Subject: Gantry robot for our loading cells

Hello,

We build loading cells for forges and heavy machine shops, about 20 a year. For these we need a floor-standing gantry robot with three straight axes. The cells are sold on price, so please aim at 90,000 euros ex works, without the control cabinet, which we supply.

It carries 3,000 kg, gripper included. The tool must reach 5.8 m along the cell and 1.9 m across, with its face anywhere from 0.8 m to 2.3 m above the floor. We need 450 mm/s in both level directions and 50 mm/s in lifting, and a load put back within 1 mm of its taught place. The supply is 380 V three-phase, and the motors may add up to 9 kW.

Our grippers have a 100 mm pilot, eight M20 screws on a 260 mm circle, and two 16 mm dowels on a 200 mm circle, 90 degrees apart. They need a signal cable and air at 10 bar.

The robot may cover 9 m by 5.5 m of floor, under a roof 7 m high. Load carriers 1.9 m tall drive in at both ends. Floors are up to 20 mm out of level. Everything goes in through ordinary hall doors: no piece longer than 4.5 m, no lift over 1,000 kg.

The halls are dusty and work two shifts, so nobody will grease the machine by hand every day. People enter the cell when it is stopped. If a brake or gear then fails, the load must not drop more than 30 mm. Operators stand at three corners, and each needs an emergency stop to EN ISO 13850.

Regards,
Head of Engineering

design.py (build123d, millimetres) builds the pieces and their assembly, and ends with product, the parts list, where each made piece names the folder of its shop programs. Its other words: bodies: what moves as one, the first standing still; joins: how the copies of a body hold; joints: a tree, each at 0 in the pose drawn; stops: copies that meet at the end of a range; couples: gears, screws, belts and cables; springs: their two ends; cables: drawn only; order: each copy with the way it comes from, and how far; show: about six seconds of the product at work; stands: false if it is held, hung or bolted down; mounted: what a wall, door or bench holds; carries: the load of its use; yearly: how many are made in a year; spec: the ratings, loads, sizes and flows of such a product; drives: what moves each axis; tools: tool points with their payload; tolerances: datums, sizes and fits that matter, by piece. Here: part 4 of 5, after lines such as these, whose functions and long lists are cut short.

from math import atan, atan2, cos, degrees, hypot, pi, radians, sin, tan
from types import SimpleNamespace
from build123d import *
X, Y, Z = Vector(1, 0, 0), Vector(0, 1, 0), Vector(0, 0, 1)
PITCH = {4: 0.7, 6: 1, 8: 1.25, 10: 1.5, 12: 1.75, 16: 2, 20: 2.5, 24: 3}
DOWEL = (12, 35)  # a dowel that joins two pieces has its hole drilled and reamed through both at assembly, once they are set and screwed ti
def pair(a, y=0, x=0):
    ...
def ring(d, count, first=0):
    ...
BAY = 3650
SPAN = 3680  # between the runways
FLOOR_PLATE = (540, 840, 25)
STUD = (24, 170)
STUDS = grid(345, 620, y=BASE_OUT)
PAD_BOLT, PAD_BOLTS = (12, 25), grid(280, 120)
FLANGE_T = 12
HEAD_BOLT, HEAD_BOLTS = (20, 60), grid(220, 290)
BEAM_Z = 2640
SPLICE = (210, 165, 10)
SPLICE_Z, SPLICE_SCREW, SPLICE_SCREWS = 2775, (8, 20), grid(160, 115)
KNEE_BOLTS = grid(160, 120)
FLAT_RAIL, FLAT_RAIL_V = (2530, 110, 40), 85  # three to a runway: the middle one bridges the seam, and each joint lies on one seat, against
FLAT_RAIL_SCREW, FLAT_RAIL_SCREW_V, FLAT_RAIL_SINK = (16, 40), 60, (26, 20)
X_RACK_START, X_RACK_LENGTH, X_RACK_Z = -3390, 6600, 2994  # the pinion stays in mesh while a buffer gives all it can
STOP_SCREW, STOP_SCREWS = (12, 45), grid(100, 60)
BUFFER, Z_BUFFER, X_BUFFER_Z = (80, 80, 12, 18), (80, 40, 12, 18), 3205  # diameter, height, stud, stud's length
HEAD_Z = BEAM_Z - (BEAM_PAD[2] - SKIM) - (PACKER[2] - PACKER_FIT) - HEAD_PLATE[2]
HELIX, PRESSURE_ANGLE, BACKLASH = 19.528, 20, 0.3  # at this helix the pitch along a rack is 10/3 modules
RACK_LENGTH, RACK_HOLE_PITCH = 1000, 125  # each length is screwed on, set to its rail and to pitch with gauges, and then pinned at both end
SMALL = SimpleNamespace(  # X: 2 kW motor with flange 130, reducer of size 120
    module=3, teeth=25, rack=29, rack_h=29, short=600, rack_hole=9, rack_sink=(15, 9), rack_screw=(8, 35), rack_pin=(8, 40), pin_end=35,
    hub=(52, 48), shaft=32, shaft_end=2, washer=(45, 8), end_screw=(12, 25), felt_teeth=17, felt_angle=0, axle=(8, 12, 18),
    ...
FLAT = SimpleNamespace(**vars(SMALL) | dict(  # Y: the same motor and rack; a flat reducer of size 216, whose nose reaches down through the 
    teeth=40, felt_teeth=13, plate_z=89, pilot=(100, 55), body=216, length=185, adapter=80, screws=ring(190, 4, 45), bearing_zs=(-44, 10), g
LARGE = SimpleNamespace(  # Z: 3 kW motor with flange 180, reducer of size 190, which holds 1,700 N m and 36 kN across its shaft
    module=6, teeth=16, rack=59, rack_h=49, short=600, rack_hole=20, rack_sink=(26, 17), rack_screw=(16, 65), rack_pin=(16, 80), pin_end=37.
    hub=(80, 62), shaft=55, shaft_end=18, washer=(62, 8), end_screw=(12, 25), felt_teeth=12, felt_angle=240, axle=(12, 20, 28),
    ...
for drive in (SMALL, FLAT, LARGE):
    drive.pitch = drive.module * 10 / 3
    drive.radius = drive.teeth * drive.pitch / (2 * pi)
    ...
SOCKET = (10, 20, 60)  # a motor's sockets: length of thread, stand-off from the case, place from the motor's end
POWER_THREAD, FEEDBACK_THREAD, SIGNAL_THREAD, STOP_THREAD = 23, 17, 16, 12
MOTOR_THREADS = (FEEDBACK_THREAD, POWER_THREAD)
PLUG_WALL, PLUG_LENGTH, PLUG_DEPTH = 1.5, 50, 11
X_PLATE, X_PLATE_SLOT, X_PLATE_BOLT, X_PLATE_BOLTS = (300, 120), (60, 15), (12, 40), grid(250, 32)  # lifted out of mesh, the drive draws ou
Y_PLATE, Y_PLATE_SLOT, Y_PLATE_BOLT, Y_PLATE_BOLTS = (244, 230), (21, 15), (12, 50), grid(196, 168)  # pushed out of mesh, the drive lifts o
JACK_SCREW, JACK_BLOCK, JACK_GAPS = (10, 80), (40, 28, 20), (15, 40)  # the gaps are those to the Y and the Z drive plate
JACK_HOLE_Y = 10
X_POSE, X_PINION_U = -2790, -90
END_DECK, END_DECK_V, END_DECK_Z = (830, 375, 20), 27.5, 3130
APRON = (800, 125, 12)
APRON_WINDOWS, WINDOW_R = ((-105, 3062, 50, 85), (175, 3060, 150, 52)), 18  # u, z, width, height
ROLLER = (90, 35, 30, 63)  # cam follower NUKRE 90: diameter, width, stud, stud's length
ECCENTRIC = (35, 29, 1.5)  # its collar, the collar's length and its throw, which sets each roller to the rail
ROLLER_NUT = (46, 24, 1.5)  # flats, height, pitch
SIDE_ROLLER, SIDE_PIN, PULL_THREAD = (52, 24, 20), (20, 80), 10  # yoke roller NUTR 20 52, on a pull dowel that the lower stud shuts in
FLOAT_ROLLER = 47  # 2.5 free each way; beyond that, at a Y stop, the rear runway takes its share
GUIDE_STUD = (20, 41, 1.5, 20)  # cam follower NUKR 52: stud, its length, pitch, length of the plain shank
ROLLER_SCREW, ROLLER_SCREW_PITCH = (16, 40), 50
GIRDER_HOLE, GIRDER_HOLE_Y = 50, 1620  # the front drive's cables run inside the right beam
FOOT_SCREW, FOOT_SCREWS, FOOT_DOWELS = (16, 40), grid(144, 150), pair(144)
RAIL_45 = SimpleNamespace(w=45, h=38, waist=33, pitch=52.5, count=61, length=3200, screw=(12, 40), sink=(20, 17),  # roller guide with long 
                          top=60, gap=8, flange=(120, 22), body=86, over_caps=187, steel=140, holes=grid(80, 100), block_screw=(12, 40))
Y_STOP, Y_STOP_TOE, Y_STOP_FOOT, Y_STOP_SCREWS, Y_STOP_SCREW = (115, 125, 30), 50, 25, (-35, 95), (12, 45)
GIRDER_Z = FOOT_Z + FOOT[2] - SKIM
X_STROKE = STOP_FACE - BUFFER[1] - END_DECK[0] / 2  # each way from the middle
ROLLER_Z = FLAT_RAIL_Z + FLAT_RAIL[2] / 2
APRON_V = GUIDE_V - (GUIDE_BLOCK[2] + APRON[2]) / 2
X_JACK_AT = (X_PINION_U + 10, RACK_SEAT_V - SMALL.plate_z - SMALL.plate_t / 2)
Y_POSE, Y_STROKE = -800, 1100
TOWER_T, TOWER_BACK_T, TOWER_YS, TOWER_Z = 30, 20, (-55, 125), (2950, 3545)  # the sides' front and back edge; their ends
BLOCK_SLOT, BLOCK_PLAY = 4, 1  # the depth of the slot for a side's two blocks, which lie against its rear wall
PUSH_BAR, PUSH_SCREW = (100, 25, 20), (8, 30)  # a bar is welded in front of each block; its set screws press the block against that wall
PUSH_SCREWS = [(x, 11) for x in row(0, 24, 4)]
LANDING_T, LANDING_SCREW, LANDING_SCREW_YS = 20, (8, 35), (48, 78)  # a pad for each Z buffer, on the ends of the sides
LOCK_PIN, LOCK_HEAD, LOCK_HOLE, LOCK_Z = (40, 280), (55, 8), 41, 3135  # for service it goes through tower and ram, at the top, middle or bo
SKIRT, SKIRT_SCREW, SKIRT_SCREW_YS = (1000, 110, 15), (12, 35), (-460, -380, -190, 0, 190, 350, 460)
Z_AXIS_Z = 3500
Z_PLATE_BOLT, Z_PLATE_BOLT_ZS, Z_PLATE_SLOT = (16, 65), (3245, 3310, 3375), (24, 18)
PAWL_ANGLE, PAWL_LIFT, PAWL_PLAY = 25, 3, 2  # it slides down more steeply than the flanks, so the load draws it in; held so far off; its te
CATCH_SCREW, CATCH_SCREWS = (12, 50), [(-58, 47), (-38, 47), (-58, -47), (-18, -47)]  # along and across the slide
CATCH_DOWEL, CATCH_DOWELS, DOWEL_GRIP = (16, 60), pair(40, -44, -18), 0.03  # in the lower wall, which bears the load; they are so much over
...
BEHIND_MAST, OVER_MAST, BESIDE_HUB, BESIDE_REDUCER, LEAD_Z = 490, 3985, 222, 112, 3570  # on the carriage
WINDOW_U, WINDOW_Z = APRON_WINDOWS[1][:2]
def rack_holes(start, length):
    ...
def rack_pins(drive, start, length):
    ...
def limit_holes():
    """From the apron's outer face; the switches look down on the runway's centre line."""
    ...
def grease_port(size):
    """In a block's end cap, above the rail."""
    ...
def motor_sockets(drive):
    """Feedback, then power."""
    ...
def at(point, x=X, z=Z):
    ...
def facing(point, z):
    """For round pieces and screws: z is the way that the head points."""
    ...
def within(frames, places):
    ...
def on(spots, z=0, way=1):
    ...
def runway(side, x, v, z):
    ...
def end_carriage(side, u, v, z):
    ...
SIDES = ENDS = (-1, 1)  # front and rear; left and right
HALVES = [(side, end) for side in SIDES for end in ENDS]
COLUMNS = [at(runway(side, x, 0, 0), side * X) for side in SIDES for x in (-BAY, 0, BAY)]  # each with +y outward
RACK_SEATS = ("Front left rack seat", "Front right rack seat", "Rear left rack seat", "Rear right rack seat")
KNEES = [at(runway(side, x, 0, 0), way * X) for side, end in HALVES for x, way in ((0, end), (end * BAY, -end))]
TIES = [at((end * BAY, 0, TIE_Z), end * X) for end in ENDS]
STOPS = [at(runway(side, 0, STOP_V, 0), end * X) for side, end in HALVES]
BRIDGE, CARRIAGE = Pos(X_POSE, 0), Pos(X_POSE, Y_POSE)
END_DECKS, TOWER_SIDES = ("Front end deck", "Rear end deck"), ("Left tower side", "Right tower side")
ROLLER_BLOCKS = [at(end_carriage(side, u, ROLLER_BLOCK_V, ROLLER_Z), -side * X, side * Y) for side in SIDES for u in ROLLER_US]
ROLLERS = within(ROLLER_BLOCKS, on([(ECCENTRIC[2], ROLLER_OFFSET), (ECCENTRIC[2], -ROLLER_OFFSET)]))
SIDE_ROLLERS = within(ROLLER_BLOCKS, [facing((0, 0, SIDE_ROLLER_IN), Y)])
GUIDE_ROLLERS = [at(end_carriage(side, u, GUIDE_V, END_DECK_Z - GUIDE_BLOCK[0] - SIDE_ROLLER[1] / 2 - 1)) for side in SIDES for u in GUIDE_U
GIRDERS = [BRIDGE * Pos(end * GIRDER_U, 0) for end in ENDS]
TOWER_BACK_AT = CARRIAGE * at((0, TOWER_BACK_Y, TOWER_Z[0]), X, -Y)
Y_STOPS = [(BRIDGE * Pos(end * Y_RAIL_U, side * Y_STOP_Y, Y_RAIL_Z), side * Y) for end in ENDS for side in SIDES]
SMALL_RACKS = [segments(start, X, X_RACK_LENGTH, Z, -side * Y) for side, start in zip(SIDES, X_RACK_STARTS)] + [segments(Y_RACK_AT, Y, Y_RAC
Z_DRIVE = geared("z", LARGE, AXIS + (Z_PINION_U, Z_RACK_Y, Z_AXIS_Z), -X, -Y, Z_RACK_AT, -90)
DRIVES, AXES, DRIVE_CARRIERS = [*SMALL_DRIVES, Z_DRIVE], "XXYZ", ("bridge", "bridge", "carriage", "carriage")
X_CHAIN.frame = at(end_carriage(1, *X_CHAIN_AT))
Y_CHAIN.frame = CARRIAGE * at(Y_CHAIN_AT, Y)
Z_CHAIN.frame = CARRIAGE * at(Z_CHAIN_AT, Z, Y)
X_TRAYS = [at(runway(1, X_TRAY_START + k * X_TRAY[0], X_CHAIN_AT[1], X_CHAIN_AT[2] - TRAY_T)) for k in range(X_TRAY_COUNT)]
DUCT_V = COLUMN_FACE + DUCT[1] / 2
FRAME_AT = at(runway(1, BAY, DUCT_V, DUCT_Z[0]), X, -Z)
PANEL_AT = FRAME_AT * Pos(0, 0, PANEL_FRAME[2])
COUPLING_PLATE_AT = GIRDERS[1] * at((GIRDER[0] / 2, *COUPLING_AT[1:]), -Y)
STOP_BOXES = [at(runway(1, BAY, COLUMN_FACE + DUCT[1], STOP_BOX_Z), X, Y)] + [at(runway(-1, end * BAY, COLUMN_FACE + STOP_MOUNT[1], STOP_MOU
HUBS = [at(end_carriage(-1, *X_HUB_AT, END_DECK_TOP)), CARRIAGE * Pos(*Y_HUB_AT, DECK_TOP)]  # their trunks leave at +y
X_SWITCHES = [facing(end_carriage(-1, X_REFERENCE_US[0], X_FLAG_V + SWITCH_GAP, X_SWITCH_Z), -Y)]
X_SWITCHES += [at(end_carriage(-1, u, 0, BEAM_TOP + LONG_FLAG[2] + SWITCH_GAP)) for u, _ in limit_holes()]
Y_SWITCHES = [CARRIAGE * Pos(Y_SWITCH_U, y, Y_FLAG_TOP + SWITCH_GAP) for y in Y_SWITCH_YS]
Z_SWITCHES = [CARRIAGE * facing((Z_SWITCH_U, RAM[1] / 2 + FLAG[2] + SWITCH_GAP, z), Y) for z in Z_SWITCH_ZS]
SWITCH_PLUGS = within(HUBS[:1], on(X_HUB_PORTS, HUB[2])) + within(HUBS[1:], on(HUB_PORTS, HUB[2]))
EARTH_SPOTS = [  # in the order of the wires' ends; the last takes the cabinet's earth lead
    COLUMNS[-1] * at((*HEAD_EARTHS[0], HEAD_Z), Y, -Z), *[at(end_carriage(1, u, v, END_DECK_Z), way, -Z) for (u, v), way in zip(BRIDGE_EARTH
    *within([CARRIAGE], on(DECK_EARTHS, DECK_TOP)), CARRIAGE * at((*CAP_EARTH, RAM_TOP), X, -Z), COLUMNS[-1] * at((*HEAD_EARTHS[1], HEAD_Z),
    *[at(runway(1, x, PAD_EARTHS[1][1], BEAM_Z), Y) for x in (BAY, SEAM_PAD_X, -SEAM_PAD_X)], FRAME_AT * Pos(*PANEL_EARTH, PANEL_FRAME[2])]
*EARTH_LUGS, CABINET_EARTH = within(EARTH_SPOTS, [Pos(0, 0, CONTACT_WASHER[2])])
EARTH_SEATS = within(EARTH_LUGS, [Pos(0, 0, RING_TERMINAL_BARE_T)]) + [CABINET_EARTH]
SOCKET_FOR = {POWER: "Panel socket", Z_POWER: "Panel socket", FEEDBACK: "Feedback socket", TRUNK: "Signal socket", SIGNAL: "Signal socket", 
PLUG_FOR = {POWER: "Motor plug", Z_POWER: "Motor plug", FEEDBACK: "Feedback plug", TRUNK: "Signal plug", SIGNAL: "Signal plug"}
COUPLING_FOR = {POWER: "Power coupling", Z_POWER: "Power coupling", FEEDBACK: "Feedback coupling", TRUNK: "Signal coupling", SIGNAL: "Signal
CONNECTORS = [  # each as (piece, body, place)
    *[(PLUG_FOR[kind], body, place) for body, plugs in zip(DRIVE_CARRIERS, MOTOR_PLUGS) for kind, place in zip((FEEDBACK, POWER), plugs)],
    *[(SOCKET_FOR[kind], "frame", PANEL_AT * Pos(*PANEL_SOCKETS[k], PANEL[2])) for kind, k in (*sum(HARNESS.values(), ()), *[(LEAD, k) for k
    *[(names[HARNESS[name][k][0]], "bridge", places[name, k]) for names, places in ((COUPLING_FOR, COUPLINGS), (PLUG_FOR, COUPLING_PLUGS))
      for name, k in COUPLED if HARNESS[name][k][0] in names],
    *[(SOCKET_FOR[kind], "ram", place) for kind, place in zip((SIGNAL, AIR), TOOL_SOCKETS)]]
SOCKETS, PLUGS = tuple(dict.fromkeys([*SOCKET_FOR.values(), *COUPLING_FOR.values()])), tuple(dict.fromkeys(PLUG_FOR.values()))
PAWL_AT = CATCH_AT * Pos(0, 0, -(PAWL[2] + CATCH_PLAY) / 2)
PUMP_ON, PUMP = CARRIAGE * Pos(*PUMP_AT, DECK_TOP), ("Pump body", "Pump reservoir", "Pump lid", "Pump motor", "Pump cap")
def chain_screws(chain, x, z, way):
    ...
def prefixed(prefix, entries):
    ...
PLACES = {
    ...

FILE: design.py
    "Y chain run": [Y_CHAIN.frame], "Y chain bend": [Y_CHAIN.frame],
    "Z chain run": [Z_CHAIN.frame], "Z chain bend": [Z_CHAIN.frame],
    "X chain arm": [X_CHAIN.frame * Pos(X_CHAIN.bend_end, END_DECK_V + END_DECK[1] / 2 - X_CHAIN_AT[1], X_CHAIN.height)],
    "Y chain arm": [CARRIAGE * at((Y_ARM_U, Y_CHAIN_AT[1] + Y_CHAIN.bend_end, Y_CHAIN_AT[2] + Y_CHAIN.height + ARM_T), Y, -Z)],
    "Mast": [CARRIAGE * at((Z_CHAIN_AT[0] - MAST[0] / 2, Z_CHAIN_AT[1] + Z_CHAIN.height, DECK_TOP), Z, Y)],
    "Chain lug": [CARRIAGE * at((*Z_CHAIN_AT[:2], RAM_TOP), X, -Y)],
    "Chain screw": [place for c in (X_CHAIN, Y_CHAIN, Z_CHAIN) for place in chain_screws(c, c.bend_end, c.height + ARM_T, 1)] + chain_screws(Z_CHAIN, Z_CHAIN.run_end, -LUG[2], -1),
    "Duct": [at(runway(1, BAY, DUCT_V, DUCT_Z[0]), Z, Y)],
    "Duct grommet": [at(runway(1, BAY, DUCT_V, DUCT_Z[1]))],
    "Grommet": within(GIRDERS[1:], on([(0, side * GIRDER_HOLE_Y) for side in SIDES], GIRDER_Z, -1)),
    "Ram grommet": [CARRIAGE * facing((0, RAM[1] / 2, RAM_CABLE_Z), Y)],
    "Grease grommet": within([CARRIAGE], on(DECK_HOLES, DECK_TOP)),
    "Plate grommet": within([Z_DRIVE.reducer], on(Z_PLATE_HOLES)),
    "Window grommet": [facing(end_carriage(1, WINDOW_U, APRON_V + APRON[2] / 2, WINDOW_Z), Y)],
    "Lead grommet": [facing(end_carriage(-1, u, v, END_DECK_Z), -Z) for u, v in LEAD_HOLES],
    "Tower grommet": within([TOWER_BACK_AT], on([(u, z - TOWER_Z[0]) for u, z in TOWER_GREASE_HOLES], 0, -1)),
    "Stop box grommet": within(STOP_BOXES, [Pos(0, 0, STOP_BOX_WALL)]),
    "Panel frame": [FRAME_AT],
    "Socket panel": [PANEL_AT],
    "Panel screw": within([PANEL_AT], on(PANEL_SCREWS, PANEL[2])),
    "Coupling plate": [COUPLING_PLATE_AT],
    **{name: [place for piece, _, place in CONNECTORS if piece == name] for name in SOCKETS + PLUGS},
    "Stop mount": within(STOP_BOXES[1:], [at((0, STOP_MOUNT_LENGTH / 2, -STOP_MOUNT[1] / 2), -Y)]),
    "Stop box": STOP_BOXES, "Stop lid": STOP_BOXES, "Stop button": STOP_BOXES,
    "Stop box screw": within(STOP_BOXES, on(STOP_BOX_SCREWS, STOP_BOX_WALL)),
    "Junction box": HUBS,
    "Junction box screw": within(HUBS, on(HUB_SCREWS, HUB[2])),
    "Switch": X_SWITCHES + Y_SWITCHES + Z_SWITCHES,
    "Switch nut": [facing(end_carriage(-1, X_REFERENCE_US[0], APRON_V + APRON[2] / 2, X_SWITCH_Z), -Y)]
    + [at(end_carriage(-1, u, 0, SWITCH_BRACKET_Z + SWITCH_BRACKET[2])) for u, _ in limit_holes()]
    + [CARRIAGE * Pos(Y_SWITCH_U, y, DECK_TOP) for y in Y_SWITCH_YS] + [CARRIAGE * facing((Z_SWITCH_U, TOWER_BACK_Y, z), Y) for z in Z_SWITCH_ZS],
    "Switch plug": SWITCH_PLUGS,
    "Contact washer": EARTH_SPOTS,
    "Earth lug": EARTH_LUGS,
    "Earth washer": EARTH_SEATS,
    "Earth screw": within(EARTH_SEATS, [Pos(0, 0, EARTH_WASHER[2])]),
    "Push bar": [CARRIAGE * at((end * TOWER_U, PUSH_BAR_Y, z), end * Z, -Y) for end in ENDS for z in Z_BLOCK_ZS],
}

PLACES["Push screw, thread lock"] = within(PLACES["Push bar"], on(PUSH_SCREWS, PUSH_BAR[2]))
PLACES["Splice screw"] = within(PLACES["Splice plate"], on(SPLICE_SCREWS, SPLICE[2]))
PLACES["Flange bolt"] = within(PLACES["Flange"], on(PAD_BOLTS, FLANGE_T)) + within(PLACES["Knee flange"], on(KNEE_BOLTS, FLANGE_T))


def copies(name, piece):
    return [place * piece for place in PLACES[name]]


COPIES = {name: [f"{name}-{k + 1}" for k in range(len(places))] for name, places in PLACES.items()}
WHERE = {copy: place for name in PLACES for copy, place in zip(COPIES[name], PLACES[name])}


def every(*names):
    return [copy for name in names for copy in COPIES[name]]


def share(k, count, *names):
    """The k-th of so many equal shares of these pieces' copies."""
    return [copy for name in names for copy in COPIES[name][k * len(COPIES[name]) // count:(k + 1) * len(COPIES[name]) // count]]


def near(k, points, *names):
    """The copies that stand nearer to the k-th of these points than to the others."""
    return [copy for copy in every(*names) if min(points, key=lambda point: (WHERE[copy].position - point).length) is points[k]]


def of_drive(k, *names):
    """The copies of the k-th drive: front X, rear X, Y, Z. A piece is its axis's own, or the drives that have none of their own share it."""
    found = []
    for name in names:
        pieces = [own if (own := f"{axis} {name.lower()}") in COPIES else name for axis in AXES]
        if pieces[k] in COPIES:
            found += share(pieces[:k].count(pieces[k]), pieces.count(pieces[k]), pieces[k])
    return found


def connectors(body, names=SOCKETS + PLUGS):
    """The sockets and plugs on a body."""
    return [copy for name in names for copy, carrier in zip(COPIES[name], [on_body for piece, on_body, _ in CONNECTORS if piece == name]) if carrier == body]


def spot(place, *point):
    return (place * Pos(*point)).position


def listed(vector):
    return [round(v, 4) + 0.0 for v in vector]


# ---- What is bought
def bought(name, grams, finish, material="steel C45", threads=()):
    return {"bought": name, "grams": grams, "finish": finish, "material": material, **({"threads": list(threads)} if threads else {})}


def threads(male, d, spots, z0, z1, pitch=None):
    return [{"male": male, "d": d, "pitch": pitch or PITCH[d], "from": [x, y, z0], "to": [x, y, z1]} for x, y in spots]


def side_thread(d, mouth, depth):
    return [{"male": False, "d": d, "pitch": 1, "from": listed(mouth), "to": listed(mouth + depth)}]


def standard(kind, size, *names):
    return {name: {"bought": f"{kind} M{size}" if isinstance(size, int) else f"{kind} M{size[0]}x{size[1]}"} for name in names}


def bought_parts(prefix, parts, grams):
    return prefixed(prefix, {name: bought(entry[0], mass, *entry[1:]) for (name, entry), mass in zip(parts.items(), grams)})


def bought_motor(size, prefix, name, finish, grams):
    """With its drive's screws. The grams are those of its parts, in the order below."""
    socket_z = size.motor_length - SOCKET[2]
    sockets = [thread for d, place in zip(MOTOR_THREADS, motor_sockets(size)) for thread in threads(True, d, [place], socket_z, socket_z - SOCKET[0], 1)]
    parts = {"Motor case": (name, finish, "aluminium 6063-T6", sockets), "Stator": (name, "copper", "electrical steel M400-50A"), "Rotor": (name, "steel"), "Brake": (name, "blackened steel"),
             "Encoder": (name, "black plastic", "PBT-GF30"), "Motor front bearing": (name, "steel", BEARING_STEEL), "Motor rear bearing": (name, "steel", BEARING_STEEL)}
    screws = standard("ISO4762", size.end_screw, "Pinion screw") | standard("ISO4762", size.screw, "Reducer screw") | standard("ISO4762", size.motor_screw, "Motor screw")
    return bought_parts(prefix, parts, grams) | prefixed(prefix, screws)


def bought_gearing(size, prefix, rating, finish, grams):
    """Reducer, pinion and felt wheel. The grams are those of their parts, in the order below."""
    name, end = f"planetary reducer {size.body}, {size.stages} stages, {size.ratio}:1, {rating}", size.shaft_end - size.flange_z
    for_plate = threads(False, size.screw[0], size.screws, 0, 2.25 * size.screw[0])
    for_motor = threads(False, size.motor_screw[0], size.motor_screws, size.length, size.length - 2.25 * size.motor_screw[0])
    parts = {
        "Reducer case": (name, finish, "ductile iron", for_plate + for_motor * (size is not FLAT)),
        "Reducer output": (name, "steel", GEAR_STEEL, threads(False, size.end_screw[0], [(0, 0)], end, end + 2.25 * size.end_screw[0])),
        "Reducer input": (name, "steel", GEAR_STEEL), "Output bearing": (name, "steel", BEARING_STEEL), "Input bearing": (name, "steel", BEARING_STEEL),
        "Output seal": (name, "black rubber", "rubber NBR"),
        "Pinion": (f"helical pinion, module {size.module}, {size.teeth} teeth, hardened and ground", "steel", GEAR_STEEL),
        "Felt wheel": (f"felt lubricating wheel, module {size.module}, {size.felt_teeth} teeth", "#8a7a52 plastic", "felt"),
        "Felt axle": (f"feed axle M{size.axle[0]} x {size.plate_z} for a felt wheel", "zinc steel", "steel C45",
                      threads(True, size.axle[0], [(0, 0)], size.plate_z, size.plate_z + 1.5 * size.axle[0]))}
    if size is FLAT:
        parts |= {"Ring gear": (name, "#bdbdb0 paint", "alloy steel 42CrMo4"), "Motor flange": (name, "#c9c9c6 paint", "aluminium 6061-T6", for_motor)}
    return bought_parts(prefix, parts, grams)


def bought_racks(size, prefix, grams):
    rack_of = lambda length: bought(f"helical rack, module {size.module}, hardened and ground, {length} long", grams * length // RACK_LENGTH, "blackened steel")
    pieces = {"Rack": rack_of(RACK_LENGTH), "Rack dowel": {"bought": "ISO2338 %dx%d" % size.rack_pin}} | standard("ISO4762", size.rack_screw, "Rack screw")
    pieces["Rack screw"]["finish"] = "blackened steel"
    return prefixed(prefix, pieces) | {f"Short {prefix}rack": rack_of(size.short)}


def bought_chain(axis, chain, finish, grams_a_metre):
    name = f"cable drag chain {chain.inside} x {chain.h - 2 * LINK_BAR}, bend radius {chain.r}, end links with steel bushes and strain relief combs"
    ends = lambda x, z: threads(False, ARM_SCREW[0], [(x, y) for y, _ in pair(chain.holes)], z, z + LINK_FLOOR)
    return {f"{axis} chain run": bought(name, round(grams_a_metre * chain.run_end / 1000), finish, "PA6-GF30", ends(chain.run_end, 0)),
            f"{axis} chain bend": bought(name, round(grams_a_metre * (pi * chain.r + chain.bend_end) / 1000), finish, "PA6-GF30", ends(chain.bend_end, chain.height - LINK_FLOOR))}


def bought_guide(axis, size, kind, number, rail_grams, block_grams):
    port = grease_port(size)
    tapped = threads(False, size.block_screw[0], size.holes, size.top, size.top - size.flange[1]) + side_thread(FITTING[0], port, -X * (FITTING[1] + 2))
    return {f"{axis} rail": bought(f"roller guide rail, size {number}, {size.length} long", rail_grams, "blackened steel", BEARING_STEEL),
            f"{axis} block": bought(f"roller guide block, size {number}, {kind}", block_grams, "steel", BEARING_STEEL, tapped),
            **standard("ISO4762", size.screw, f"{axis} rail screw"), **standard("ISO4762", size.block_screw, f"{axis} block screw")}


def bought_connectors(kind, thread, rating, grams):
    """For one kind of circuit: the socket in the panel, the coupling on the bridge, which has shrouded contacts, and the plug that fits it."""
    h = PANEL_SOCKET[4]
    pieces = {SOCKET_FOR[kind]: bought(f"keyed panel socket M{thread}, {rating}", grams, "nickel", "zinc", PANEL_THREAD)}
    if kind in PLUG_FOR:
        for_plug = threads(True, thread, [(0, 0)], h, h - SOCKET[0] - 2, 1)
        pieces[COUPLING_FOR[kind]] = bought(f"keyed panel socket M{thread}, female, {rating}", grams, "nickel", "zinc", PANEL_THREAD + for_plug)
        pieces[PLUG_FOR[kind]] = bought(f"keyed cable plug M{thread}, {rating}", grams + 30, "nickel", "zinc", threads(False, thread, [(0, 0)], 0, PLUG_DEPTH, 1))
    return pieces


def bought_side_rollers(hub, roller, stud, guide_roller, d, grams):
    yoke, follower, shoulder = f"yoke roller bearing NUTR 20 {d}", f"cam follower bearing NUKR {d}", SIDE_ROLLER[1] / 2 + 1
    size, length, pitch, plain = GUIDE_STUD
    return {hub: bought(yoke, 130, "steel", BEARING_STEEL), roller: bought(yoke, grams, "steel", BEARING_STEEL), guide_roller: bought(follower, grams, "steel", BEARING_STEEL),
            stud: bought(follower, 260, "steel", BEARING_STEEL, threads(True, size, [(0, 0)], shoulder + plain, shoulder + length, pitch))}


def bought_buffer(size, grams):
    d, h, stud, length = size
    return bought(f"cellular polyurethane buffer {d} x {h}, stud M{stud}", grams, "black rubber", "TPU", threads(True, stud, [(0, 0)], 0, -length))


BEARING_STEEL, GEAR_STEEL = "bearing steel 100Cr6", "case-hardening steel 16MnCr5"
CAM_FOLLOWER = "eccentric cam follower bearing NUKRE 90"
PULL_SOLENOID = "flanged pull solenoid, 50 diameter, 24 V 30 W, 30 N over 20 of stroke, with economiser, end-position switch and lead"
GREASE_PUMP = "grease pump 24 V 20 W, 0.8 litre, five outlets"
OLIVE, DARK, CHAIN_BLUE = "#70725f paint", "#26282c paint", "#8a92a9"
STOP_STATION = "emergency stop switch in a box, two NC contacts, 24 V"
PANEL_THREAD = threads(True, PANEL_SOCKET[0], [(0, 0)], 0, -PANEL_SOCKET[2], PANEL_SOCKET[1])
BOUGHT = {
    **bought_motor(SMALL, "", "AC servo motor 2 kW 380 V, 9.5 N m, 2000 rpm, 26 kg cm2, with 24 V brake, absolute encoder and thermal protector",
                   "#27306e paint", (2100, 2900, 3600, 1200, 90, 200, 110)),
    **bought_motor(LARGE, "Z ", "AC servo motor 3 kW 380 V, 14.3 N m, 2000 rpm, with 24 V brake of 32 N m, absolute encoder and thermal protector",
                   "#77787c paint", (4200, 6900, 5000, 2600, 90, 370, 200)),
    **bought_gearing(SMALL, "", "210 N m", "#c9c9c0 paint", (4600, 3400, 550, 330, 190, 30, 1000, 30, 60)),
    **bought_gearing(FLAT, "Y ", "650 N m", OLIVE, (9900, 7300, 1100, 330, 190, 30, 2900, 20, 110, 9600, 5500)),
    **bought_gearing(LARGE, "Z ", "2800 N m, 60 kN radial", "#77787c paint", (33000, 17700, 1700, 900, 420, 60, 2600, 100, 220)),
    **bought_racks(SMALL, "", 5600), **bought_racks(LARGE, "Z ", 18500),
    **bought_guide("Y", RAIL_45, "long, flanged", 45, 32000, 4500), **bought_guide("Z", RAIL_35, "flanged", 35, 16100, 2400),
    **bought_chain("X", X_CHAIN, "black plastic", 2500), **bought_chain("Y", Y_CHAIN, "#a2b7e4 plastic", 1400), **bought_chain("Z", Z_CHAIN, f"{CHAIN_BLUE} plastic", 1100),
    "Flat rail": bought(f"flat guide rail {FLAT_RAIL[1]} x {FLAT_RAIL[2]}, hardened and ground, {FLAT_RAIL[0]} long", 86000, "blackened steel", "hardened shaft steel"),
    "Roller stud": bought(CAM_FOLLOWER, 1100, "steel", BEARING_STEEL, threads(True, ROLLER[2], [(0, 0)], ECCENTRIC[1] + 2, ROLLER[3], ROLLER_NUT[2])),
    "Roller": bought(CAM_FOLLOWER, 860, "steel", BEARING_STEEL),
    "Roller nut": bought("hexagon nut M30x1.5", 215, "zinc steel", threads=threads(False, ROLLER[2], [(0, 0)], 0, ROLLER_NUT[1], ROLLER_NUT[2])),
    **bought_side_rollers("Side roller hub", "Side roller", "Guide stud", "Guide roller", SIDE_ROLLER[0], 190),
    **bought_side_rollers("Float roller hub", "Float roller", "Float guide stud", "Float guide roller", FLOAT_ROLLER, 120),
    **dict.fromkeys(("X buffer", "Y buffer", "Cap buffer"), bought_buffer(BUFFER, 400)), "Z buffer": bought_buffer(Z_BUFFER, 200),
    "Key": bought("parallel key DIN6885 A 10 x 8 x 40, steel C45", 24, "steel"),
    "Catch solenoid": bought(PULL_SOLENOID, 750, "zinc steel", "mild steel S235"),
    "Solenoid plunger": bought(PULL_SOLENOID, 110, "steel", "mild steel S235", threads(True, PLUNGER_THREAD[0], [(0, 0)], -PAWL_SPRING.fitted, -PAWL_SPRING.fitted - PLUNGER_THREAD[1])),
    "Catch dowel": bought("hardened oversize dowel pin %d p6 x %d" % CATCH_DOWEL, 94, "steel", BEARING_STEEL),
    "Lock pin": bought("pin with head ISO 2341 A %d x %d, 42CrMo4" % LOCK_PIN, 2900, "zinc steel", "alloy steel 42CrMo4"),
    "Pump body": bought(GREASE_PUMP, 1100, "#474b42 paint", "aluminium 6061-T6"), "Pump reservoir": bought(GREASE_PUMP, 200, "#e4e4e0 plastic", "PC"),
    "Pump lid": bought(GREASE_PUMP, 300, "black plastic", "PA6-GF30"), "Pump motor": bought(GREASE_PUMP, 1100, "#d2d2d2 paint"), "Pump cap": bought(GREASE_PUMP, 60, "#8e8f91 plastic", "PA6"),
    "Grease distributor": bought("progressive grease distributor, eight outlets, with fittings", 800, "zinc steel"),
    "Grease fitting": bought("push-in fitting M6 for a grease line of 4", 8, "nickel", "brass C360", threads(True, FITTING[0], [(0, 0)], 0, -FITTING[1])),
    "Switch": bought("inductive proximity switch M18, 24 V, 8 mm", 70, "nickel", "brass C360", threads(True, SWITCH[0], [(0, 0)], 0, SWITCH[1], SWITCH[2])),
    "Switch nut": bought("thin lock nut M18x1", 8, "nickel", "brass C360", threads(False, SWITCH[0], [(0, 0)], 0, SWITCH_NUT[1], SWITCH[2])),
    "Junction box": bought("sensor junction box 24 V, eight M12 ports", 250, "black plastic", "PBT-GF30", threads(False, M12_PLUG[2], HUB_PORTS, HUB[2], HUB[2] - M12_PLUG[3] - 2, 1)),
    "Switch plug": bought("keyed cable plug M12, 5 pins, 4 A", 15, "black plastic", "PA6", threads(True, M12_PLUG[2], [(0, 0)], 0, -M12_PLUG[3], 1)),
    "Earth lug": bought("bare ring terminal 6 mm2, M6", 2.1, "tin", "copper, tinned"), "Earth washer": bought("spring lock washer M6, DIN 7980", 0.5, "zinc steel"),
    "Contact washer": bought("toothed contact washer M6", 1.2, "zinc steel"),
    **bought_connectors(POWER, POWER_THREAD, "power, 8 poles, 630 V 30 A", 60),
    **bought_connectors(FEEDBACK, FEEDBACK_THREAD, "feedback, 12 poles, 60 V 3 A", 45),
    **bought_connectors(SIGNAL, SIGNAL_THREAD, "signal, 14 poles, 60 V 5 A", 40),
    **bought_connectors(LEAD, STOP_THREAD, "stop circuit, 4 poles, 60 V 4 A", 30),
    "Air coupling": bought("bulkhead air coupling, 10 bar, bore 8", 90, "nickel", "brass C360", PANEL_THREAD),
    "Stop box": bought(STOP_STATION, 60, "black plastic", "PC"), "Stop lid": bought(STOP_STATION, 110, "yellow plastic", "PC"), "Stop button": bought(STOP_STATION, 20, "red plastic", "PC"),
    "Side roller pin": bought("hardened pull dowel pin %d m6 x %d, ISO 8735" % SIDE_PIN, 185, "steel", BEARING_STEEL),
    **dict.fromkeys(("Foot dowel", "Mount dowel", "Block dowel"), {"bought": "ISO2338 %dx%d" % DOWEL}),
    **standard("ROD", STUD, "Levelling stud"), **standard("ISO4032", STUD[0], "Levelling nut", "Base nut"), **standard("ISO4032", JACK_SCREW[0], "Jack nut"),
    **standard("ISO4026", PUSH_SCREW, "Push screw, thread lock"),
    "Drive washer": bought("thick washer DIN 7349 for M12", 27, "zinc steel"), "Z drive washer": bought("thick washer DIN 7349 for M16", 48, "zinc steel"),
    "Duct grommet": bought("slit cable entry grommet plate, fourteen holes", 300, "black rubber", "rubber EPDM"),
    **{name: bought(f"push-in cable grommet for a hole of {hole}", grams, "black rubber", "rubber EPDM") for name, hole, grams in (
        ("Grommet", GIRDER_HOLE, 7), ("Ram grommet", RAM_CABLE_HOLE, 6), ("Lead grommet", LEAD_HOLE, 5), ("Grease grommet", GREASE_HOLE, 5), ("Tower grommet", GREASE_HOLE, 4),
        ("Plate grommet", GREASE_HOLE, 5), ("Stop box grommet", STOP_BOX_ENTRY, 1), ("Window grommet", "%d x %d" % APRON_WINDOWS[1][2:], 20))}}
for name, screw in {"Head bolt": HEAD_BOLT, "Flange bolt": PAD_BOLT, "Splice screw": SPLICE_SCREW, "Jack screw": JACK_SCREW}.items():
    BOUGHT |= standard("ISO4017", screw, name)
for name, screw in {"Flat rail screw": FLAT_RAIL_SCREW, "Stop screw": STOP_SCREW, "Roller block screw": ROLLER_SCREW, "Foot screw": FOOT_SCREW, "Y stop screw": Y_STOP_SCREW,
                    "Pump screw": PUMP_SCREW, "Cap screw": CAP_SCREW, "Mount screw": MOUNT_SCREW, "X drive bolt": X_PLATE_BOLT, "Y drive bolt": Y_PLATE_BOLT, "Z drive bolt": Z_PLATE_BOLT,
                    "Catch screw": CATCH_SCREW, "Earth screw": EARTH_SCREW, "Tray screw": TRAY_SCREW, "Chain screw": ARM_SCREW, "Stop box screw": STOP_BOX_SCREW, "Junction box screw": HUB_SCREW,
                    "Landing screw": LANDING_SCREW, "Solenoid screw": SOLENOID_SCREW, "Skirt screw": SKIRT_SCREW, "Distributor screw": DISTRIBUTOR_SCREW, "Panel screw": PANEL_SCREW}.items():
    BOUGHT |= standard("ISO4762", screw, name)

# ---- What is made: grey painted S235, but for these
S355 = ("Column", "Runway beam", "Brace", "Tie", "Girder", "Striker", "Ram", "Neck", "Duct", *END_DECKS, "Deck", *TOWER_SIDES,
        "Wing", "Ram foot", "Mount plate", "Tool flange", "X drive plate", "Y drive plate", "Z drive plate", "Stop foot", "Stop post", "Stop gusset", "Y stop", "X flag", "Ram cap",
        "Floor plate", "Base plate", "Rail seat", *RACK_SEATS, "Left Y seat", "Right Y seat", "Z seat", "Rail shoulder", "Z shoulder",
        "Stiffener", "Tower back", "Guide block", "Landing pad", "Skirt", "Stop mount")
C45 = ("Roller block", "Pinion washer", "Z pinion washer", "Catch housing")
MATERIALS = dict.fromkeys(S355, "structural steel S355") | dict.fromkeys(C45, "steel C45") | dict.fromkeys(("X tray", "Y tray"), "galvanised steel DX51D")
MATERIALS |= {"Catch pawl": "alloy steel 42CrMo4", "Pawl spring": "spring steel"}
FINISHES = {"Ram": "#a5a6aa paint", "Prop block": "#a5a6aa paint", "Splice plate": "#37b06d paint", "X tray": "zinc steel", "Y tray": "zinc steel", "Chain lug": f"{CHAIN_BLUE} paint",
            **dict.fromkeys(("Deck", *TOWER_SIDES, "Tower back", "Push bar", "Landing pad", "Jack block", "Mast", "Y drive plate", "Z drive plate", "Mount plate", "Mount gusset"), OLIVE),
            **dict.fromkeys(("Wing", "Stiffener", "Z seat", "Z shoulder", "Ram foot", "Tool gusset", "Tool flange"), DARK),
            **dict.fromkeys(("Pinion washer", "Z pinion washer", "X drive plate", "Catch housing", "Catch pawl"), "blackened steel"), "Pawl spring": "steel"}
MADE = {name: {"folder": name.lower().replace(" ", "_"), "finish": FINISHES.get(name, "#6e7273 paint"),
               "material": MATERIALS.get(name, "mild steel S235")} for name in PLACES if name not in BOUGHT}
for name, planned in {  # the threads of studs, screws and switches that are locked by a nut
        "Floor plate": threads(False, STUD[0], STUDS, 0, FLOOR_PLATE[2]),
        **{name: threads(False, JACK_SCREW[0], [(X_JACK_AT[0], side * X_JACK_AT[1])], 0, END_DECK[2]) for name, side in zip(END_DECKS, SIDES)},
        "Jack block": threads(False, JACK_SCREW[0], [(0, JACK_HOLE_Y)], 0, JACK_BLOCK[2]),
        "Apron": threads(False, SWITCH[0], [(u, X_SWITCH_Z - END_DECK_Z) for u in X_REFERENCE_US], 0, APRON[2], SWITCH[2]),
        "Switch bracket": threads(False, SWITCH[0], limit_holes(), 0, SWITCH_BRACKET[2], SWITCH[2]),
        "Deck": threads(False, SWITCH[0], [(Y_SWITCH_U, y) for y in Y_SWITCH_YS], 0, DECK_TOP - DECK_Z, SWITCH[2]),
        "Tower back": threads(False, SWITCH[0], [(Z_SWITCH_U, z - TOWER_Z[0]) for z in Z_SWITCH_ZS], 0, TOWER_BACK_T, SWITCH[2])}.items():
    MADE[name]["threads"] = planned


# ---- Weldments and the order of assembly
def put(copies, way=Z, travel=120):
    """Brings copies in along one of their own axes; those that come the same way share a step."""
    steps = {}
    for copy in copies:
        steps.setdefault(tuple(listed((spot(WHERE[copy], way) - WHERE[copy].position).normalized())), []).append(copy)
    return [{"put": group, "from": list(direction), "travel": travel} for direction, group in steps.items()]


def bring(copies, *moves):
    """Brings copies in by these moves, given from their place outward."""
    if len(moves) > 1:
        return [{"put": copies, "path": [listed(move) for move in moves]}]
    return [{"put": copies, "from": listed(moves[0].normalized()), "travel": round(moves[0].length)}] if moves else [{"put": copies}]


def group(name, steps, *moves):
    """Builds something aside, and brings it in as one."""
    return [{"group": name, "steps": steps}] + bring(["@" + name], *moves)


WELDS = []
INTO_CORNER = X + Y  # the way of a gusset
X_LONG_FLAGS, Y_LONG_FLAGS = (share(k, 2, "Long flag") for k in range(2))
X_SHOULDERS, Y_SHOULDERS = COPIES["Rail shoulder"][:len(HALVES)], COPIES["Rail shoulder"][len(HALVES):]
SIDE_HUBS, SIDE_RINGS = every("Side roller hub", "Float roller hub"), every("Side roller", "Float roller")
GUIDE_STUDS, GUIDE_RINGS = every("Guide stud", "Float guide stud"), every("Guide roller", "Float guide roller")


def weld(copies, to, way=Z, travel=120):
    WELDS.extend([copy, other, "weld"] for copy in copies for other in to)
    return put(copies, way, travel)


def build_column(k):
    own = lambda *names: near(k, [place.position for place in COLUMNS], *names)
    base, column, head = own("Base plate"), own("Column"), own("Head plate", "Long head plate")
    steps = bring(base) + weld(column, base, X) + weld(own("Base rib"), base + column, Y, 300)
    for rib, brace in zip(own("Base rib"), own("Base gusset")):
        steps += weld([brace], base + [rib], INTO_CORNER)
    steps += weld(own("Strut"), base + column, -Z, 200) + weld(own("Column pad"), column) + weld(head, column) + weld(own("Head gusset", "Large gusset"), head + column, INTO_CORNER, 300)
    if own("Head plate") and k == len(COLUMNS) - 1:
        steps += weld(every("Duct"), column, Z, 200) + weld(every("Panel frame"), every("Duct"), -Y, 300)
    steps += weld(own("Stop mount"), column)
    return group(f"column {k + 1}", steps, 200 * Z)


def build_beam(k):
    own = lambda *names: near(k, [runway(side, end * BAY / 2, 0, BEAM_Z) for side, end in HALVES], *names)
    beam = own("Runway beam")
    steps = bring(beam) + weld(own("Diaphragm"), beam, Z, 200) + weld(own("Beam cap", "Beam pad", "Knee pad", "Rail seat", "Stop pad"), beam)
    for pad, ribs in zip(own("Beam pad"), (own("Beam rib")[:2], own("Beam rib")[2:])):
        steps += weld(ribs, beam + [pad], INTO_CORNER, 200)
    steps += weld([X_SHOULDERS[k]], own("Rail seat")) + weld(own(RACK_SEATS[k]), beam) + weld(own("X flag") + X_LONG_FLAGS[k:k + 1], beam) + weld(own("X tray arm"), beam, Y)
    return group(f"runway beam {k + 1}", steps, 200 * Z)


def build_brace(k):
    brace = share(k, len(KNEES), "Brace")
    steps = bring(brace) + weld([COPIES["Flange"][k], COPIES["Knee flange"][k]], brace, -Z)
    return group(f"brace {k + 1}", steps, spot(KNEES[k], 200, 0, -200) - KNEES[k].position)


def build_tie(k):
    tie, flanges = share(k, 2, "Tie"), COPIES["Flange"][len(KNEES):][2 * k:2 * k + 2]
    steps = bring(tie) + weld(share(k, 2, "Tie cap"), tie) + weld(flanges, tie, -Z)
    for j, flange in enumerate(flanges):
        steps += weld(share(2 * k + j, 4, "Tie gusset"), tie + [flange], INTO_CORNER)
    return group(f"tie {k + 1}", steps, 300 * ENDS[k] * X)


def build_stop(k):
    foot, post, rib = ([copy] for copy in share(k, len(STOPS), "Stop foot", "Stop post", "Stop gusset"))
    return group(f"stop {k + 1}", bring(foot) + weld(post, foot, X) + weld(rib, foot + post, INTO_CORNER), 150 * Z)


def build_roller_block(k):
    own = lambda *names: share(k, len(ROLLER_BLOCKS), *names)
    out = spot(ROLLER_BLOCKS[k], Z) - ROLLER_BLOCKS[k].position
    steps = bring(own("Roller block")) + bring([SIDE_HUBS[k], SIDE_RINGS[k]], -80 * out) + put(own("Side roller pin"), -Z, 200)
    for stud, roller in zip(own("Roller stud"), own("Roller")):
        steps += bring([stud, roller], -100 * out)
    return group(f"roller block {k + 1}", steps + put(own("Roller nut")), 200 * out)


REDUCER = ("Reducer case", "Ring gear", "Motor flange", "Output seal", "Output bearing", "Input bearing")
MOTOR = ("Motor case", "Motor front bearing", "Stator", "Brake", "Motor rear bearing", "Encoder")
SOLENOID_PARTS = ("Catch solenoid", "Solenoid plunger")


def build_catch():
    """The plunger is screwed into the pawl through the spring; the dowels' holes are reamed once the pawl is set to a length of rack."""
    steps = bring(every("Catch housing")) + put(every("Catch pawl")) + put(every("Pawl spring")) + put(every(*SOLENOID_PARTS)) + put(every("Solenoid screw"))
    return group("safety catch", steps, -120 * Z_DRIVE.out) + put(every("Catch screw")) + put(every("Catch dowel")) + put(every("Plate grommet"), Z, 40)


def build_gearing(k):
    """Reducer, pinion and felt wheel go on the drive's plate, on the bench."""
    own = lambda *names: of_drive(k, *names)
    steps = bring(own(*REDUCER, "Reducer output", "Reducer input")) + put(COPIES["Key"][k:k + 1], Z, 30) + put(own("Drive plate"), -Z, 200)
    steps += build_catch() if DRIVES[k] is Z_DRIVE else []
    steps += put(own("Reducer screw")) + put(own("Pinion"), -Z) + put(own("Pinion washer")) + put(own("Pinion screw"))
    return steps + bring(own("Felt wheel"), 150 * (DRIVES[k].axle.position - DRIVES[k].fixed.position).normalized()) + put(own("Felt axle"), -Z)


def fit_drive(k):
    """Each drive goes into the standing robot, as it is changed in service; the jack screw then sets its backlash."""
    d, own = DRIVES[k], lambda *names: share(k, len(DRIVES), *names)
    free = 2 * d.size.module + 1  # out of mesh
    along_teeth = (d.out + Z * tan(radians(HELIX))) * (d.size.rack + free)
    way_out = {"X": (free * Z, 300 * d.out), "Y": (free * X, 400 * Z), "Z": (along_teeth, 500 * d.out, 500 * Z)}[AXES[k]]
    steps = group(f"{d.name} drive", build_gearing(k), *way_out) + put(of_drive(k, "Drive washer"), Z, 30) + put(of_drive(k, "Drive bolt"), Z, 70)
    steps += put(of_drive(k, *MOTOR, "Rotor")) + put(of_drive(k, "Motor screw")) + put([COPIES[name][k] for name in ("Motor plug", "Feedback plug")], Z, 40)
    return steps + put(own("Jack nut"), Z, 40) + put(own("Jack screw"), Z, 90)


def build_end_carriage(k):
    own = lambda *names: share(k, len(SIDES), *names)
    deck, face = every(END_DECKS[k]), own("Face plate")
    steps = bring(deck) + weld(face, deck, Y) + weld(own("Face rib"), deck + face, X) + weld(own("Striker"), deck + face, X) + weld(own("Apron"), deck, -Y) + weld(own("Hanger"), deck, X)
    steps += weld(own("Guide block"), deck + own("Apron"), X + Z) + put(GUIDE_STUDS[2 * k:2 * k + 2] + GUIDE_RINGS[2 * k:2 * k + 2], -Z)
    if SIDES[k] > 0:
        steps += weld(every("X chain arm"), deck, Y)
    else:
        steps += weld(every("Switch bracket"), own("Apron"), Y) + put(COPIES["Switch"][:1]) + put(COPIES["Switch"][1:len(X_SWITCHES)], -Z)
        steps += put(COPIES["Switch nut"][:len(X_SWITCHES)], Z, 70)
    return group(f"end carriage {k + 1}", steps, 600 * Z)


def build_girder(k):
    own = lambda *names: share(k, len(ENDS), *names)
    girder, seat = own("Girder"), every(("Left Y seat", "Right Y seat")[k])
    steps = bring(girder) + weld(own("Girder foot"), girder, -Z) + weld(seat, girder) + weld([Y_SHOULDERS[k]], seat)
    steps += weld(Y_LONG_FLAGS, seat, -Y) + weld(every("Y tray arm", "Coupling plate"), girder, Y) if ENDS[k] > 0 else []
    return group(f"bridge beam {k + 1}", steps, 400 * Z)


def build_y_stop(k):
    stop = [COPIES["Y stop"][k]]
    return group(f"y stop {k + 1}", bring(stop) + weld([COPIES["Buffer pad"][k]], stop), 150 * Z)


def lay_racks(racks):
    """End to end, so that every other one is laid first."""
    return put(racks[::2]) + put(racks[1::2])


def build_ram():
    ram = every("Ram")
    steps = bring(ram) + weld(every("Z seat", "Ram plug", "Flag"), ram) + weld(every("Wing"), ram, -Y) + weld(every("Stiffener"), ram, Y)
    for k, seat in enumerate(every("Z seat")):
        steps += weld(share(k, len(ENDS), "Z shoulder"), [seat])
    steps += weld(every("Prop block"), every("Ram plug")) + weld(every("Ram foot"), ram, -Z)
    steps += put(every("Z rail")) + put(every("Z rail screw")) + lay_racks(every("Z rack", "Short Z rack")) + put(every("Z rack screw")) + put(every("Z rack dowel"))
    steps += put(every("Z buffer"), Z, 30)
    cap = bring(every("Ram cap")) + weld(every("Chain lug"), every("Ram cap"), -Y) + put(every("Cap buffer"))
    return group("ram", steps, -(RAM_TOP - TOWER_Z[0] + 100) * Z) + group("ram cap", cap, 300 * Z) + put(every("Cap screw"))


def build_carriage():
    """The ram's rails are run up into the blocks; until its drive is in, a sling holds it."""
    deck, back = every("Deck"), every("Tower back")
    steps = bring(deck) + weld(back, deck, Y, 600) + weld(every(*TOWER_SIDES), deck + back, X, 600)
    for k, side in enumerate(TOWER_SIDES):
        steps += weld(share(k, len(ENDS), "Push bar"), every(side), Z, 700)
    steps += weld(every("Jack block"), deck, Y) + weld(every("Mast"), deck, X) + weld(every("Y chain arm"), deck, -Z) + weld(share(1, 2, "Buffer pad"), deck)
    for k, end in enumerate(ENDS):
        steps += bring(share(k, len(ENDS), "Z block"), -(2 * BLOCK_SLOT + PUSH_BAR[1]) * end * X, -700 * Y)
    steps += put(every("Z block screw")) + put(every("Push screw, thread lock"), Z, 40)
    steps += put(share(1, 2, "Grease fitting"), Z, 30) + put(every("Block dowel"), -Z) + put(every("Skirt"), -Z) + put(every("Skirt screw"))
    steps += bring(share(0, 2, "Landing pad"), -100 * Z) + bring(share(1, 2, "Landing pad"), 100 * Z) + put(every("Landing screw")) + build_ram()
    steps += put(every("Grease distributor", "Tower grommet"), Z, 40) + put(every("Distributor screw"), Z, 50)
    return group("carriage", steps, 900 * Z)


def build_tool_mount():
    flange, neck, plate = every("Tool flange"), every("Neck"), every("Mount plate")
    steps = bring(flange) + weld(neck, flange, X) + weld(every("Tool gusset"), flange + neck, INTO_CORNER) + weld(plate, neck) + weld(every("Mount gusset"), plate + neck, X)
    return group("tool mount", steps, -200 * Z) + put(every("Mount screw"), Z, 60) + put(every("Mount dowel"), Z, 45)


def fit_earth(k):
    """The two under the rear end deck are reached from inside the frame."""
    stack = [COPIES[name][k] for name in EARTHING if k < len(COPIES[name])]
    return [step for copy in stack for step in (bring([copy], -20 * Z, -300 * Y) if k in ON_BRIDGE else put([copy], Z, 20))]


def each(build, items):
    return [step for k in range(len(items)) for step in build(k)]


Y_RACKS = COPIES["Rack"][-len(SMALL_RACKS[2][0]):] + COPIES["Short rack"][-1:]
X_RACKS = [COPIES["Rack"][k * len(whole):(k + 1) * len(whole)] + [COPIES["Short rack"][k]] for k, (whole, _) in enumerate(SMALL_RACKS[:2])]
X_RACK_SCREWS = COPIES["Rack screw"][:len(SIDES) * len(rack_holes(0, X_RACK_LENGTH))]
X_RACK_DOWELS = COPIES["Rack dowel"][:len(SIDES) * len(rack_pins(SMALL, 0, X_RACK_LENGTH))]
Y_RACK_SCREWS, Y_RACK_DOWELS = COPIES["Rack screw"][len(X_RACK_SCREWS):], COPIES["Rack dowel"][len(X_RACK_DOWELS):]

X_TRAY_COPIES = COPIES["Tray screw"][:2 * len(X_TRAYS) * len(X_TRAY_ARMS) + 2]  # the last two of each tray hold its chain
Y_TRAY_COPIES = COPIES["Tray screw"][len(X_TRAY_COPIES):]
SENSING, EARTHING = ("Switch", "Switch nut", "Switch plug"), ("Contact washer", "Earth lug", "Earth washer", "Earth screw")
ON_BRIDGE, ON_CARRIAGE, ON_RAM, ON_FRAME = (1, 2), (3, 4), (5,), (0, *range(6, len(EARTH_SEATS)))  # the earth screws
ORDER = [
    *bring(every("Floor plate")), *put(every("Levelling stud")), *put(every("Levelling nut"), Z, 150), *each(build_column, COLUMNS), *put(every("Base nut")),
    *put(every("Packer")), *each(build_beam, HALVES), *put(every("Head bolt")), *put(every("Splice plate")), *put(every("Splice screw")),
    *each(build_brace, KNEES), *each(build_tie, TIES), *put(every("Flange bolt"), Z, 300),
    *[step for k in ON_FRAME for step in fit_earth(k)],
    *lay_racks(share(0, 2, "Flat rail")), *lay_racks(share(1, 2, "Flat rail")), *put(every("Flat rail screw")), *lay_racks(X_RACKS[0]), *lay_racks(X_RACKS[1]), *put(X_RACK_SCREWS), *put(X_RACK_DOWELS),
    *each(build_stop, STOPS), *put(every("Stop screw")), *put(every("X buffer")),
    *each(build_roller_block, ROLLER_BLOCKS), *each(build_end_carriage, SIDES), *put(every("Roller block screw")),
    *each(build_girder, ENDS), *put(every("Foot screw")), *put(every("Foot dowel"), Z, 300),
    *put(every("Y rail")), *put(every("Y rail screw")), *lay_racks(Y_RACKS), *put(Y_RACK_SCREWS), *put(Y_RACK_DOWELS),
    *put(COPIES["Y block"][::2], -X, 700), *put(COPIES["Y block"][1::2], -X, 2200), *put(share(0, 2, "Grease fitting"), Z, 30),
    *each(build_y_stop, Y_STOPS), *put(every("Y stop screw")), *put(every("Y buffer"), Z, 30),
    *build_carriage(), *put(every("Y block screw")), *each(fit_drive, DRIVES), *build_tool_mount(),
    *put(COPIES["X tray"][::2], Y, 250), *put(COPIES["X tray"][1::2], Y, 250), *put(COPIES["Y tray"][::2], -Y, 250), *put(COPIES["Y tray"][1::2], -Y, 250),
    *put(X_TRAY_COPIES[:-2] + Y_TRAY_COPIES[:-2], Z, 50),
    *bring(every("X chain run", "X chain bend"), -100 * X, 60 * Z, 400 * Y), *bring(every("Y chain run", "Y chain bend"), -100 * Y, 40 * Z, 400 * X),
    *bring(every("Z chain run", "Z chain bend"), -2600 * Z), *put(X_TRAY_COPIES[-2:] + Y_TRAY_COPIES[-2:] + every("Chain screw"), Z, 30),
    *put(every(*PUMP)), *put(every("Pump screw")), *put(every("Junction box")), *put(every("Junction box screw")),
    *put(COPIES["Switch"][len(X_SWITCHES):], Z, 80), *put(COPIES["Switch nut"][len(X_SWITCHES):], Z, 60), *put(every("Switch plug"), Z, 20),
    *group("socket panel", bring(every("Socket panel")) + put(connectors("frame"), Z, 40), -20 * Z, 300 * Y), *put(every("Panel screw"), Z, 40),
    *put(connectors("bridge", SOCKETS) + connectors("ram"), Z, 40), *put(COPIES["Motor plug"][len(DRIVES):] + COPIES["Feedback plug"][len(DRIVES):] + every("Signal plug"), Z, 40),
    *[step for k in ON_BRIDGE + ON_CARRIAGE + ON_RAM for step in fit_earth(k)], *put(every("Lock pin"), Z, 300),
    *put(every("Duct grommet", "Grommet", "Ram grommet", "Lead grommet", "Grease grommet", "Window grommet"), Z, 40),
    *put(every("Stop box")), *put(every("Stop box screw", "Stop box grommet")), *put(every("Stop lid", "Stop button"))]

PRESSED = {"Foot dowel": [deck for deck in every(*END_DECKS) for _ in FOOT_DOWELS] * len(GIRDERS), "Mount dowel": every("Ram foot") * len(MOUNT_DOWELS),
           "Block dowel": every("Deck") * len(BLOCK_DOWELS), "Catch dowel": every("Catch housing") * len(CATCH_DOWELS),
           "Duct grommet": every("Duct"), "Z rack dowel": every("Wing") * len(COPIES["Z rack dowel"]),
           "Rack dowel": [every(*RACK_SEATS)[2 * (WHERE[copy].position.Y > 0) + (WHERE[copy].position.X > 0)] for copy in X_RACK_DOWELS] + every("Left Y seat") * len(Y_RACK_DOWELS)}
SNAPPED = {"Grommet": ["Girder-2"] * len(SIDES), "Ram grommet": every("Ram"), "Lead grommet": every("Front end deck") * len(LEAD_HOLES),
           "Grease grommet": every("Deck") * len(DECK_HOLES), "Plate grommet": every("Z drive plate") * len(Z_PLATE_HOLES),
           "Window grommet": ["Apron-2"], "Stop box grommet": every("Duct", "Stop mount"), "Tower grommet": every("Tower back") * len(TOWER_GREASE_HOLES)}
RESTING = {"Lock pin": every("Deck")}

# ---- What moves as one
DRIVE_STILL = (*REDUCER, *MOTOR, "Reducer screw", "Motor screw", "Drive plate", "Drive washer", "Drive bolt", "Felt axle")
BODIES = {
    "frame": [],
    "bridge": every(*END_DECKS, "Face plate", "Face rib", "Striker", "Apron", "Hanger", "Guide block", "Switch bracket", "Roller block", "Roller stud", "Roller nut", "Side roller pin",
                    "Roller block screw", "Girder", "Girder foot", "Foot screw", "Foot dowel", "Left Y seat", "Right Y seat", "Y rail", "Y rail screw", "Y stop", "Y stop screw",
                    "Y tray", "Y tray arm", "Coupling plate", "X chain arm", "X chain bend", "Y chain run", "Y buffer", "Grommet", "Lead grommet", "Window grommet")
    + of_drive(0, *DRIVE_STILL) + of_drive(1, *DRIVE_STILL) + share(0, 2, "Jack screw", "Jack nut", "Buffer pad", "Junction box", "Junction box screw")
    + SIDE_HUBS + GUIDE_STUDS + Y_SHOULDERS + Y_LONG_FLAGS + Y_RACKS + Y_RACK_SCREWS + Y_RACK_DOWELS + Y_TRAY_COPIES + COPIES["Chain screw"][:2] + connectors("bridge")
    + [copy for name in SENSING for copy in COPIES[name][:len(X_SWITCHES)]] + [COPIES[name][k] for name in EARTHING for k in ON_BRIDGE],
    "carriage": every("Y block", "Y block screw", "Deck", "Block dowel", *TOWER_SIDES, "Tower back", "Landing pad", "Landing screw", "Lock pin", "Skirt", "Skirt screw", "Jack block",
                      "Z block", "Z block screw", "Grease fitting", "Grease distributor", "Distributor screw", *PUMP, "Pump screw", "Catch housing", "Catch solenoid", "Solenoid screw",
                      "Pawl spring", "Catch screw", "Catch dowel", "Y chain arm", "Mast", "Y chain bend", "Z chain bend", "Grease grommet", "Plate grommet", "Tower grommet",
                      "Push bar", "Push screw, thread lock")
    + of_drive(2, *DRIVE_STILL) + of_drive(3, *DRIVE_STILL) + share(1, 2, "Jack screw", "Jack nut", "Buffer pad", "Junction box", "Junction box screw") + connectors("carriage")
    + COPIES["Chain screw"][2:6] + [copy for name in SENSING for copy in COPIES[name][len(X_SWITCHES):]] + [COPIES[name][k] for name in EARTHING for k in ON_CARRIAGE],
    "ram": every("Ram", "Z seat", "Z shoulder", "Wing", "Stiffener", "Prop block", "Ram plug", "Ram cap", "Cap screw", "Ram foot", "Z rail", "Z rail screw", "Z rack", "Short Z rack", "Z rack screw",
                 "Mount plate", "Neck", "Mount gusset", "Tool gusset", "Tool flange", "Mount screw", "Mount dowel", "Chain lug", "Z chain run", "Z rack dowel", "Z buffer", "Cap buffer",
                 "Ram grommet", "Flag")
    + COPIES["Chain screw"][6:] + connectors("ram") + [COPIES[name][k] for name in EARTHING for k in ON_RAM],
    "pawl": every("Catch pawl", "Solenoid plunger")}
SOLENOID_PAIR = every(*SOLENOID_PARTS)
JOINTS = [
    {"name": "x", "type": "slide", "on": "frame", "moves": "bridge", "at": [X_POSE, 0, ROLLER_Z], "axis": listed(X), "range": [-X_STROKE - X_POSE, X_STROKE - X_POSE]},
    {"name": "y", "type": "slide", "on": "bridge", "moves": "carriage", "at": [X_POSE, Y_POSE, DECK_Z], "axis": listed(Y), "range": [-Y_STROKE - Y_POSE, Y_STROKE - Y_POSE]},
    {"name": "z", "type": "slide", "on": "carriage", "moves": "ram", "at": [X_POSE, Y_POSE, Z_AXIS_Z], "axis": listed(Z), "range": [-Z_DOWN, Z_UP]},
    {"name": "pawl", "type": "slide", "on": "carriage", "moves": "pawl", "at": listed(PAWL_AT.position),
     "axis": listed(X.rotate(Axis.Y, PAWL_ANGLE)), "range": [0, PAWL_STROKE], "holds_by": SOLENOID_PAIR}]
COUPLES = []


def wheel(name, parts, carrier, place, **couple):
    """A body that turns about the z of its place; it follows another joint, or idles."""
    BODIES[name] = parts
    JOINTS.append({"name": name, "type": "hinge", "on": carrier, "moves": name, "at": listed(place.position), "axis": listed(spot(place, Z) - place.position)})
    COUPLES.extend([{"follows": name, **couple}] if couple else [])


for k, (d, axis, carrier, racks) in enumerate(zip(DRIVES, AXES.lower(), DRIVE_CARRIERS, (*X_RACKS, Y_RACKS, every("Z rack")))):
    own = lambda *names: of_drive(k, *names)
    travel = {"x": X, "y": Y, "z": -Z}[axis]  # of the pinion along its rack
    meshing = min(racks, key=lambda copy: (spot(WHERE[copy], RACK_LENGTH / 2, 0) - d.fixed.position).length)
    wheel(f"{d.name} pinion", own("Pinion", "Pinion washer", "Pinion screw", "Reducer output") + COPIES["Key"][k:k + 1], carrier, d.fixed,
          drive=axis, ratio=-degrees(travel.dot(d.along) / d.size.radius), between=own("Pinion") + [meshing])
    wheel(f"{d.name} rotor", own("Rotor", "Reducer input"), carrier, d.motor, drive=f"{d.name} pinion", ratio=d.size.ratio, between=own("Reducer input", "Reducer output"), unit=True)
    wheel(f"{d.name} felt wheel", own("Felt wheel"), carrier, d.axle, drive=f"{d.name} pinion", ratio=-d.size.teeth / d.size.felt_teeth, between=own("Felt wheel", "Pinion"))
for k, (copy, place) in enumerate(zip(every("Roller"), ROLLERS)):
    rail = min(every("Flat rail"), key=lambda copy: (spot(WHERE[copy], FLAT_RAIL[0] / 2, 0) - place.position).length)
    wheel(f"roller {k + 1}", [copy], "bridge", place, drive="x", between=[copy, rail], friction=True)
for k, (copy, place) in enumerate(zip(SIDE_RINGS + GUIDE_RINGS, SIDE_ROLLERS + GUIDE_ROLLERS)):
    wheel(f"side roller {k + 1}", [copy], "bridge", place)


# ---- Cables. A way is a list of (body, corner); the cable rounds each corner.
def way(body, place, *corners):
    return [(body, spot(place, corner)) for corner in corners]


def lane(middle, offset):
    """One cable's way in a bundle: it starts at this offset from the bundle's middle, and keeps it round each corner."""
    corners = [(middle[0][0], middle[0][1] + offset)]
    for (_, before), (body, corner), (_, after) in zip(middle, middle[1:], middle[2:]):
        into, out = (corner - before).normalized(), (after - corner).normalized()
        mitre = offset - into * offset.dot(out) / (1 + into.dot(out))
        corners.append((body, corner + mitre))
        offset = mitre - out * mitre.dot(out)
    return corners + [(middle[-1][0], middle[-1][1] + offset)]


def through_chain(chain, run_body, bend_body):
    """From the end of the long run, round the bend, to the end of the short one."""
    middle = chain.h / 2
    bend = [(-y, 0, middle + chain.r - x) for x, y in ring(2 * chain.r / cos(pi / 8), 8, 22.5)[:4]]
    return way(run_body, chain.frame, (chain.run_end, 0, middle)) + way(bend_body, chain.frame, *bend, (chain.bend_end, 0, middle + 2 * chain.r))


def cable(d, finish, corners):
    points = [corner for _, corner in corners]
    legs = [b - a for a, b in zip(points, points[1:])]
    ways = [leg.normalized() for leg in legs]
    wants = [0, *[(CABLE_BEND if d > LEAD[0] else 4 * d) * tan(radians(a.get_angle(b)) / 2) for a, b in zip(ways, ways[1:])], 0]
    room = [min(1, (leg.length - 1) / max(a + b, 1)) for leg, a, b in zip(legs, wants, wants[1:])]
    through = [(corners[0][0], points[0], ways[0])]
    for k in range(1, len(legs)):
        back = wants[k] * min(room[k - 1], room[k])
        through += [(corners[k][0], points[k] - ways[k - 1] * back, ways[k - 1])] * (back > 0.1) + [(corners[k][0], points[k] + ways[k] * back, ways[k])]
    through.append((corners[-1][0], points[-1], ways[-1]))
    return {"d": d, "finish": finish, "through": [[body, listed(point), listed(direction)] for body, point, direction in through]}


REAR, FRONT = BRIDGE * Pos(0, SPAN / 2), BRIDGE * Pos(0, -SPAN / 2)
X_RUN_Z, X_TOP_Z = X_CHAIN_AT[2] + X_CHAIN.h / 2, X_CHAIN_AT[2] + X_CHAIN.height - X_CHAIN.h / 2
Y_RUN_Z, Y_TOP_Z = Y_CHAIN_AT[2] + Y_CHAIN.h / 2, Y_CHAIN_AT[2] + Y_CHAIN.height - Y_CHAIN.h / 2
Z_RUN_Y, Z_TOP_Y = Z_CHAIN_AT[1] + Z_CHAIN.h / 2, Z_CHAIN_AT[1] + Z_CHAIN.height - Z_CHAIN.h / 2
X_BUNDLE = (way("frame", Pos(BAY, SPAN / 2 + X_CHAIN_AT[1]), (0, 0, HEAD_Z), (0, 0, X_RUN_Z)) + through_chain(X_CHAIN, "frame", "bridge")
            + way("bridge", REAR * Pos(WINDOW_U, 0), (0, X_CHAIN_AT[1], X_TOP_Z), (0, RISER_V, X_TOP_Z), (0, RISER_V, WINDOW_Z), (0, INSIDE_V, WINDOW_Z)))
Y_BUNDLE = (way("bridge", BRIDGE * Pos(Y_CHAIN_AT[0], Y_RISER_Y), (0, 0, WINDOW_Z), (0, 0, Y_RUN_Z)) + through_chain(Y_CHAIN, "bridge", "carriage")
            + way("carriage", CARRIAGE * Pos(0, BEHIND_MAST, Y_TOP_Z), (Y_CHAIN_AT[0], 0), (BESIDE_HUB, 0)))
Z_BUNDLE = (way("carriage", CARRIAGE * Pos(Z_CHAIN_AT[0], 0), (0, BEHIND_MAST + LANE / 2, Y_TOP_Z), (0, BEHIND_MAST + LANE / 2, OVER_MAST), (0, Z_TOP_Y, OVER_MAST))
            + through_chain(Z_CHAIN, "ram", "carriage")[::-1]
            + way("ram", CARRIAGE, (Z_CHAIN_AT[0], Z_RUN_Y, RAM_CABLE_Z), (0, Z_CHAIN_AT[1] - LUG[2], RAM_CABLE_Z), (0, RAM_CABLE_Y, RAM_CABLE_Z), (0, RAM_CABLE_Y, TOOL_SOCKET_Z)))
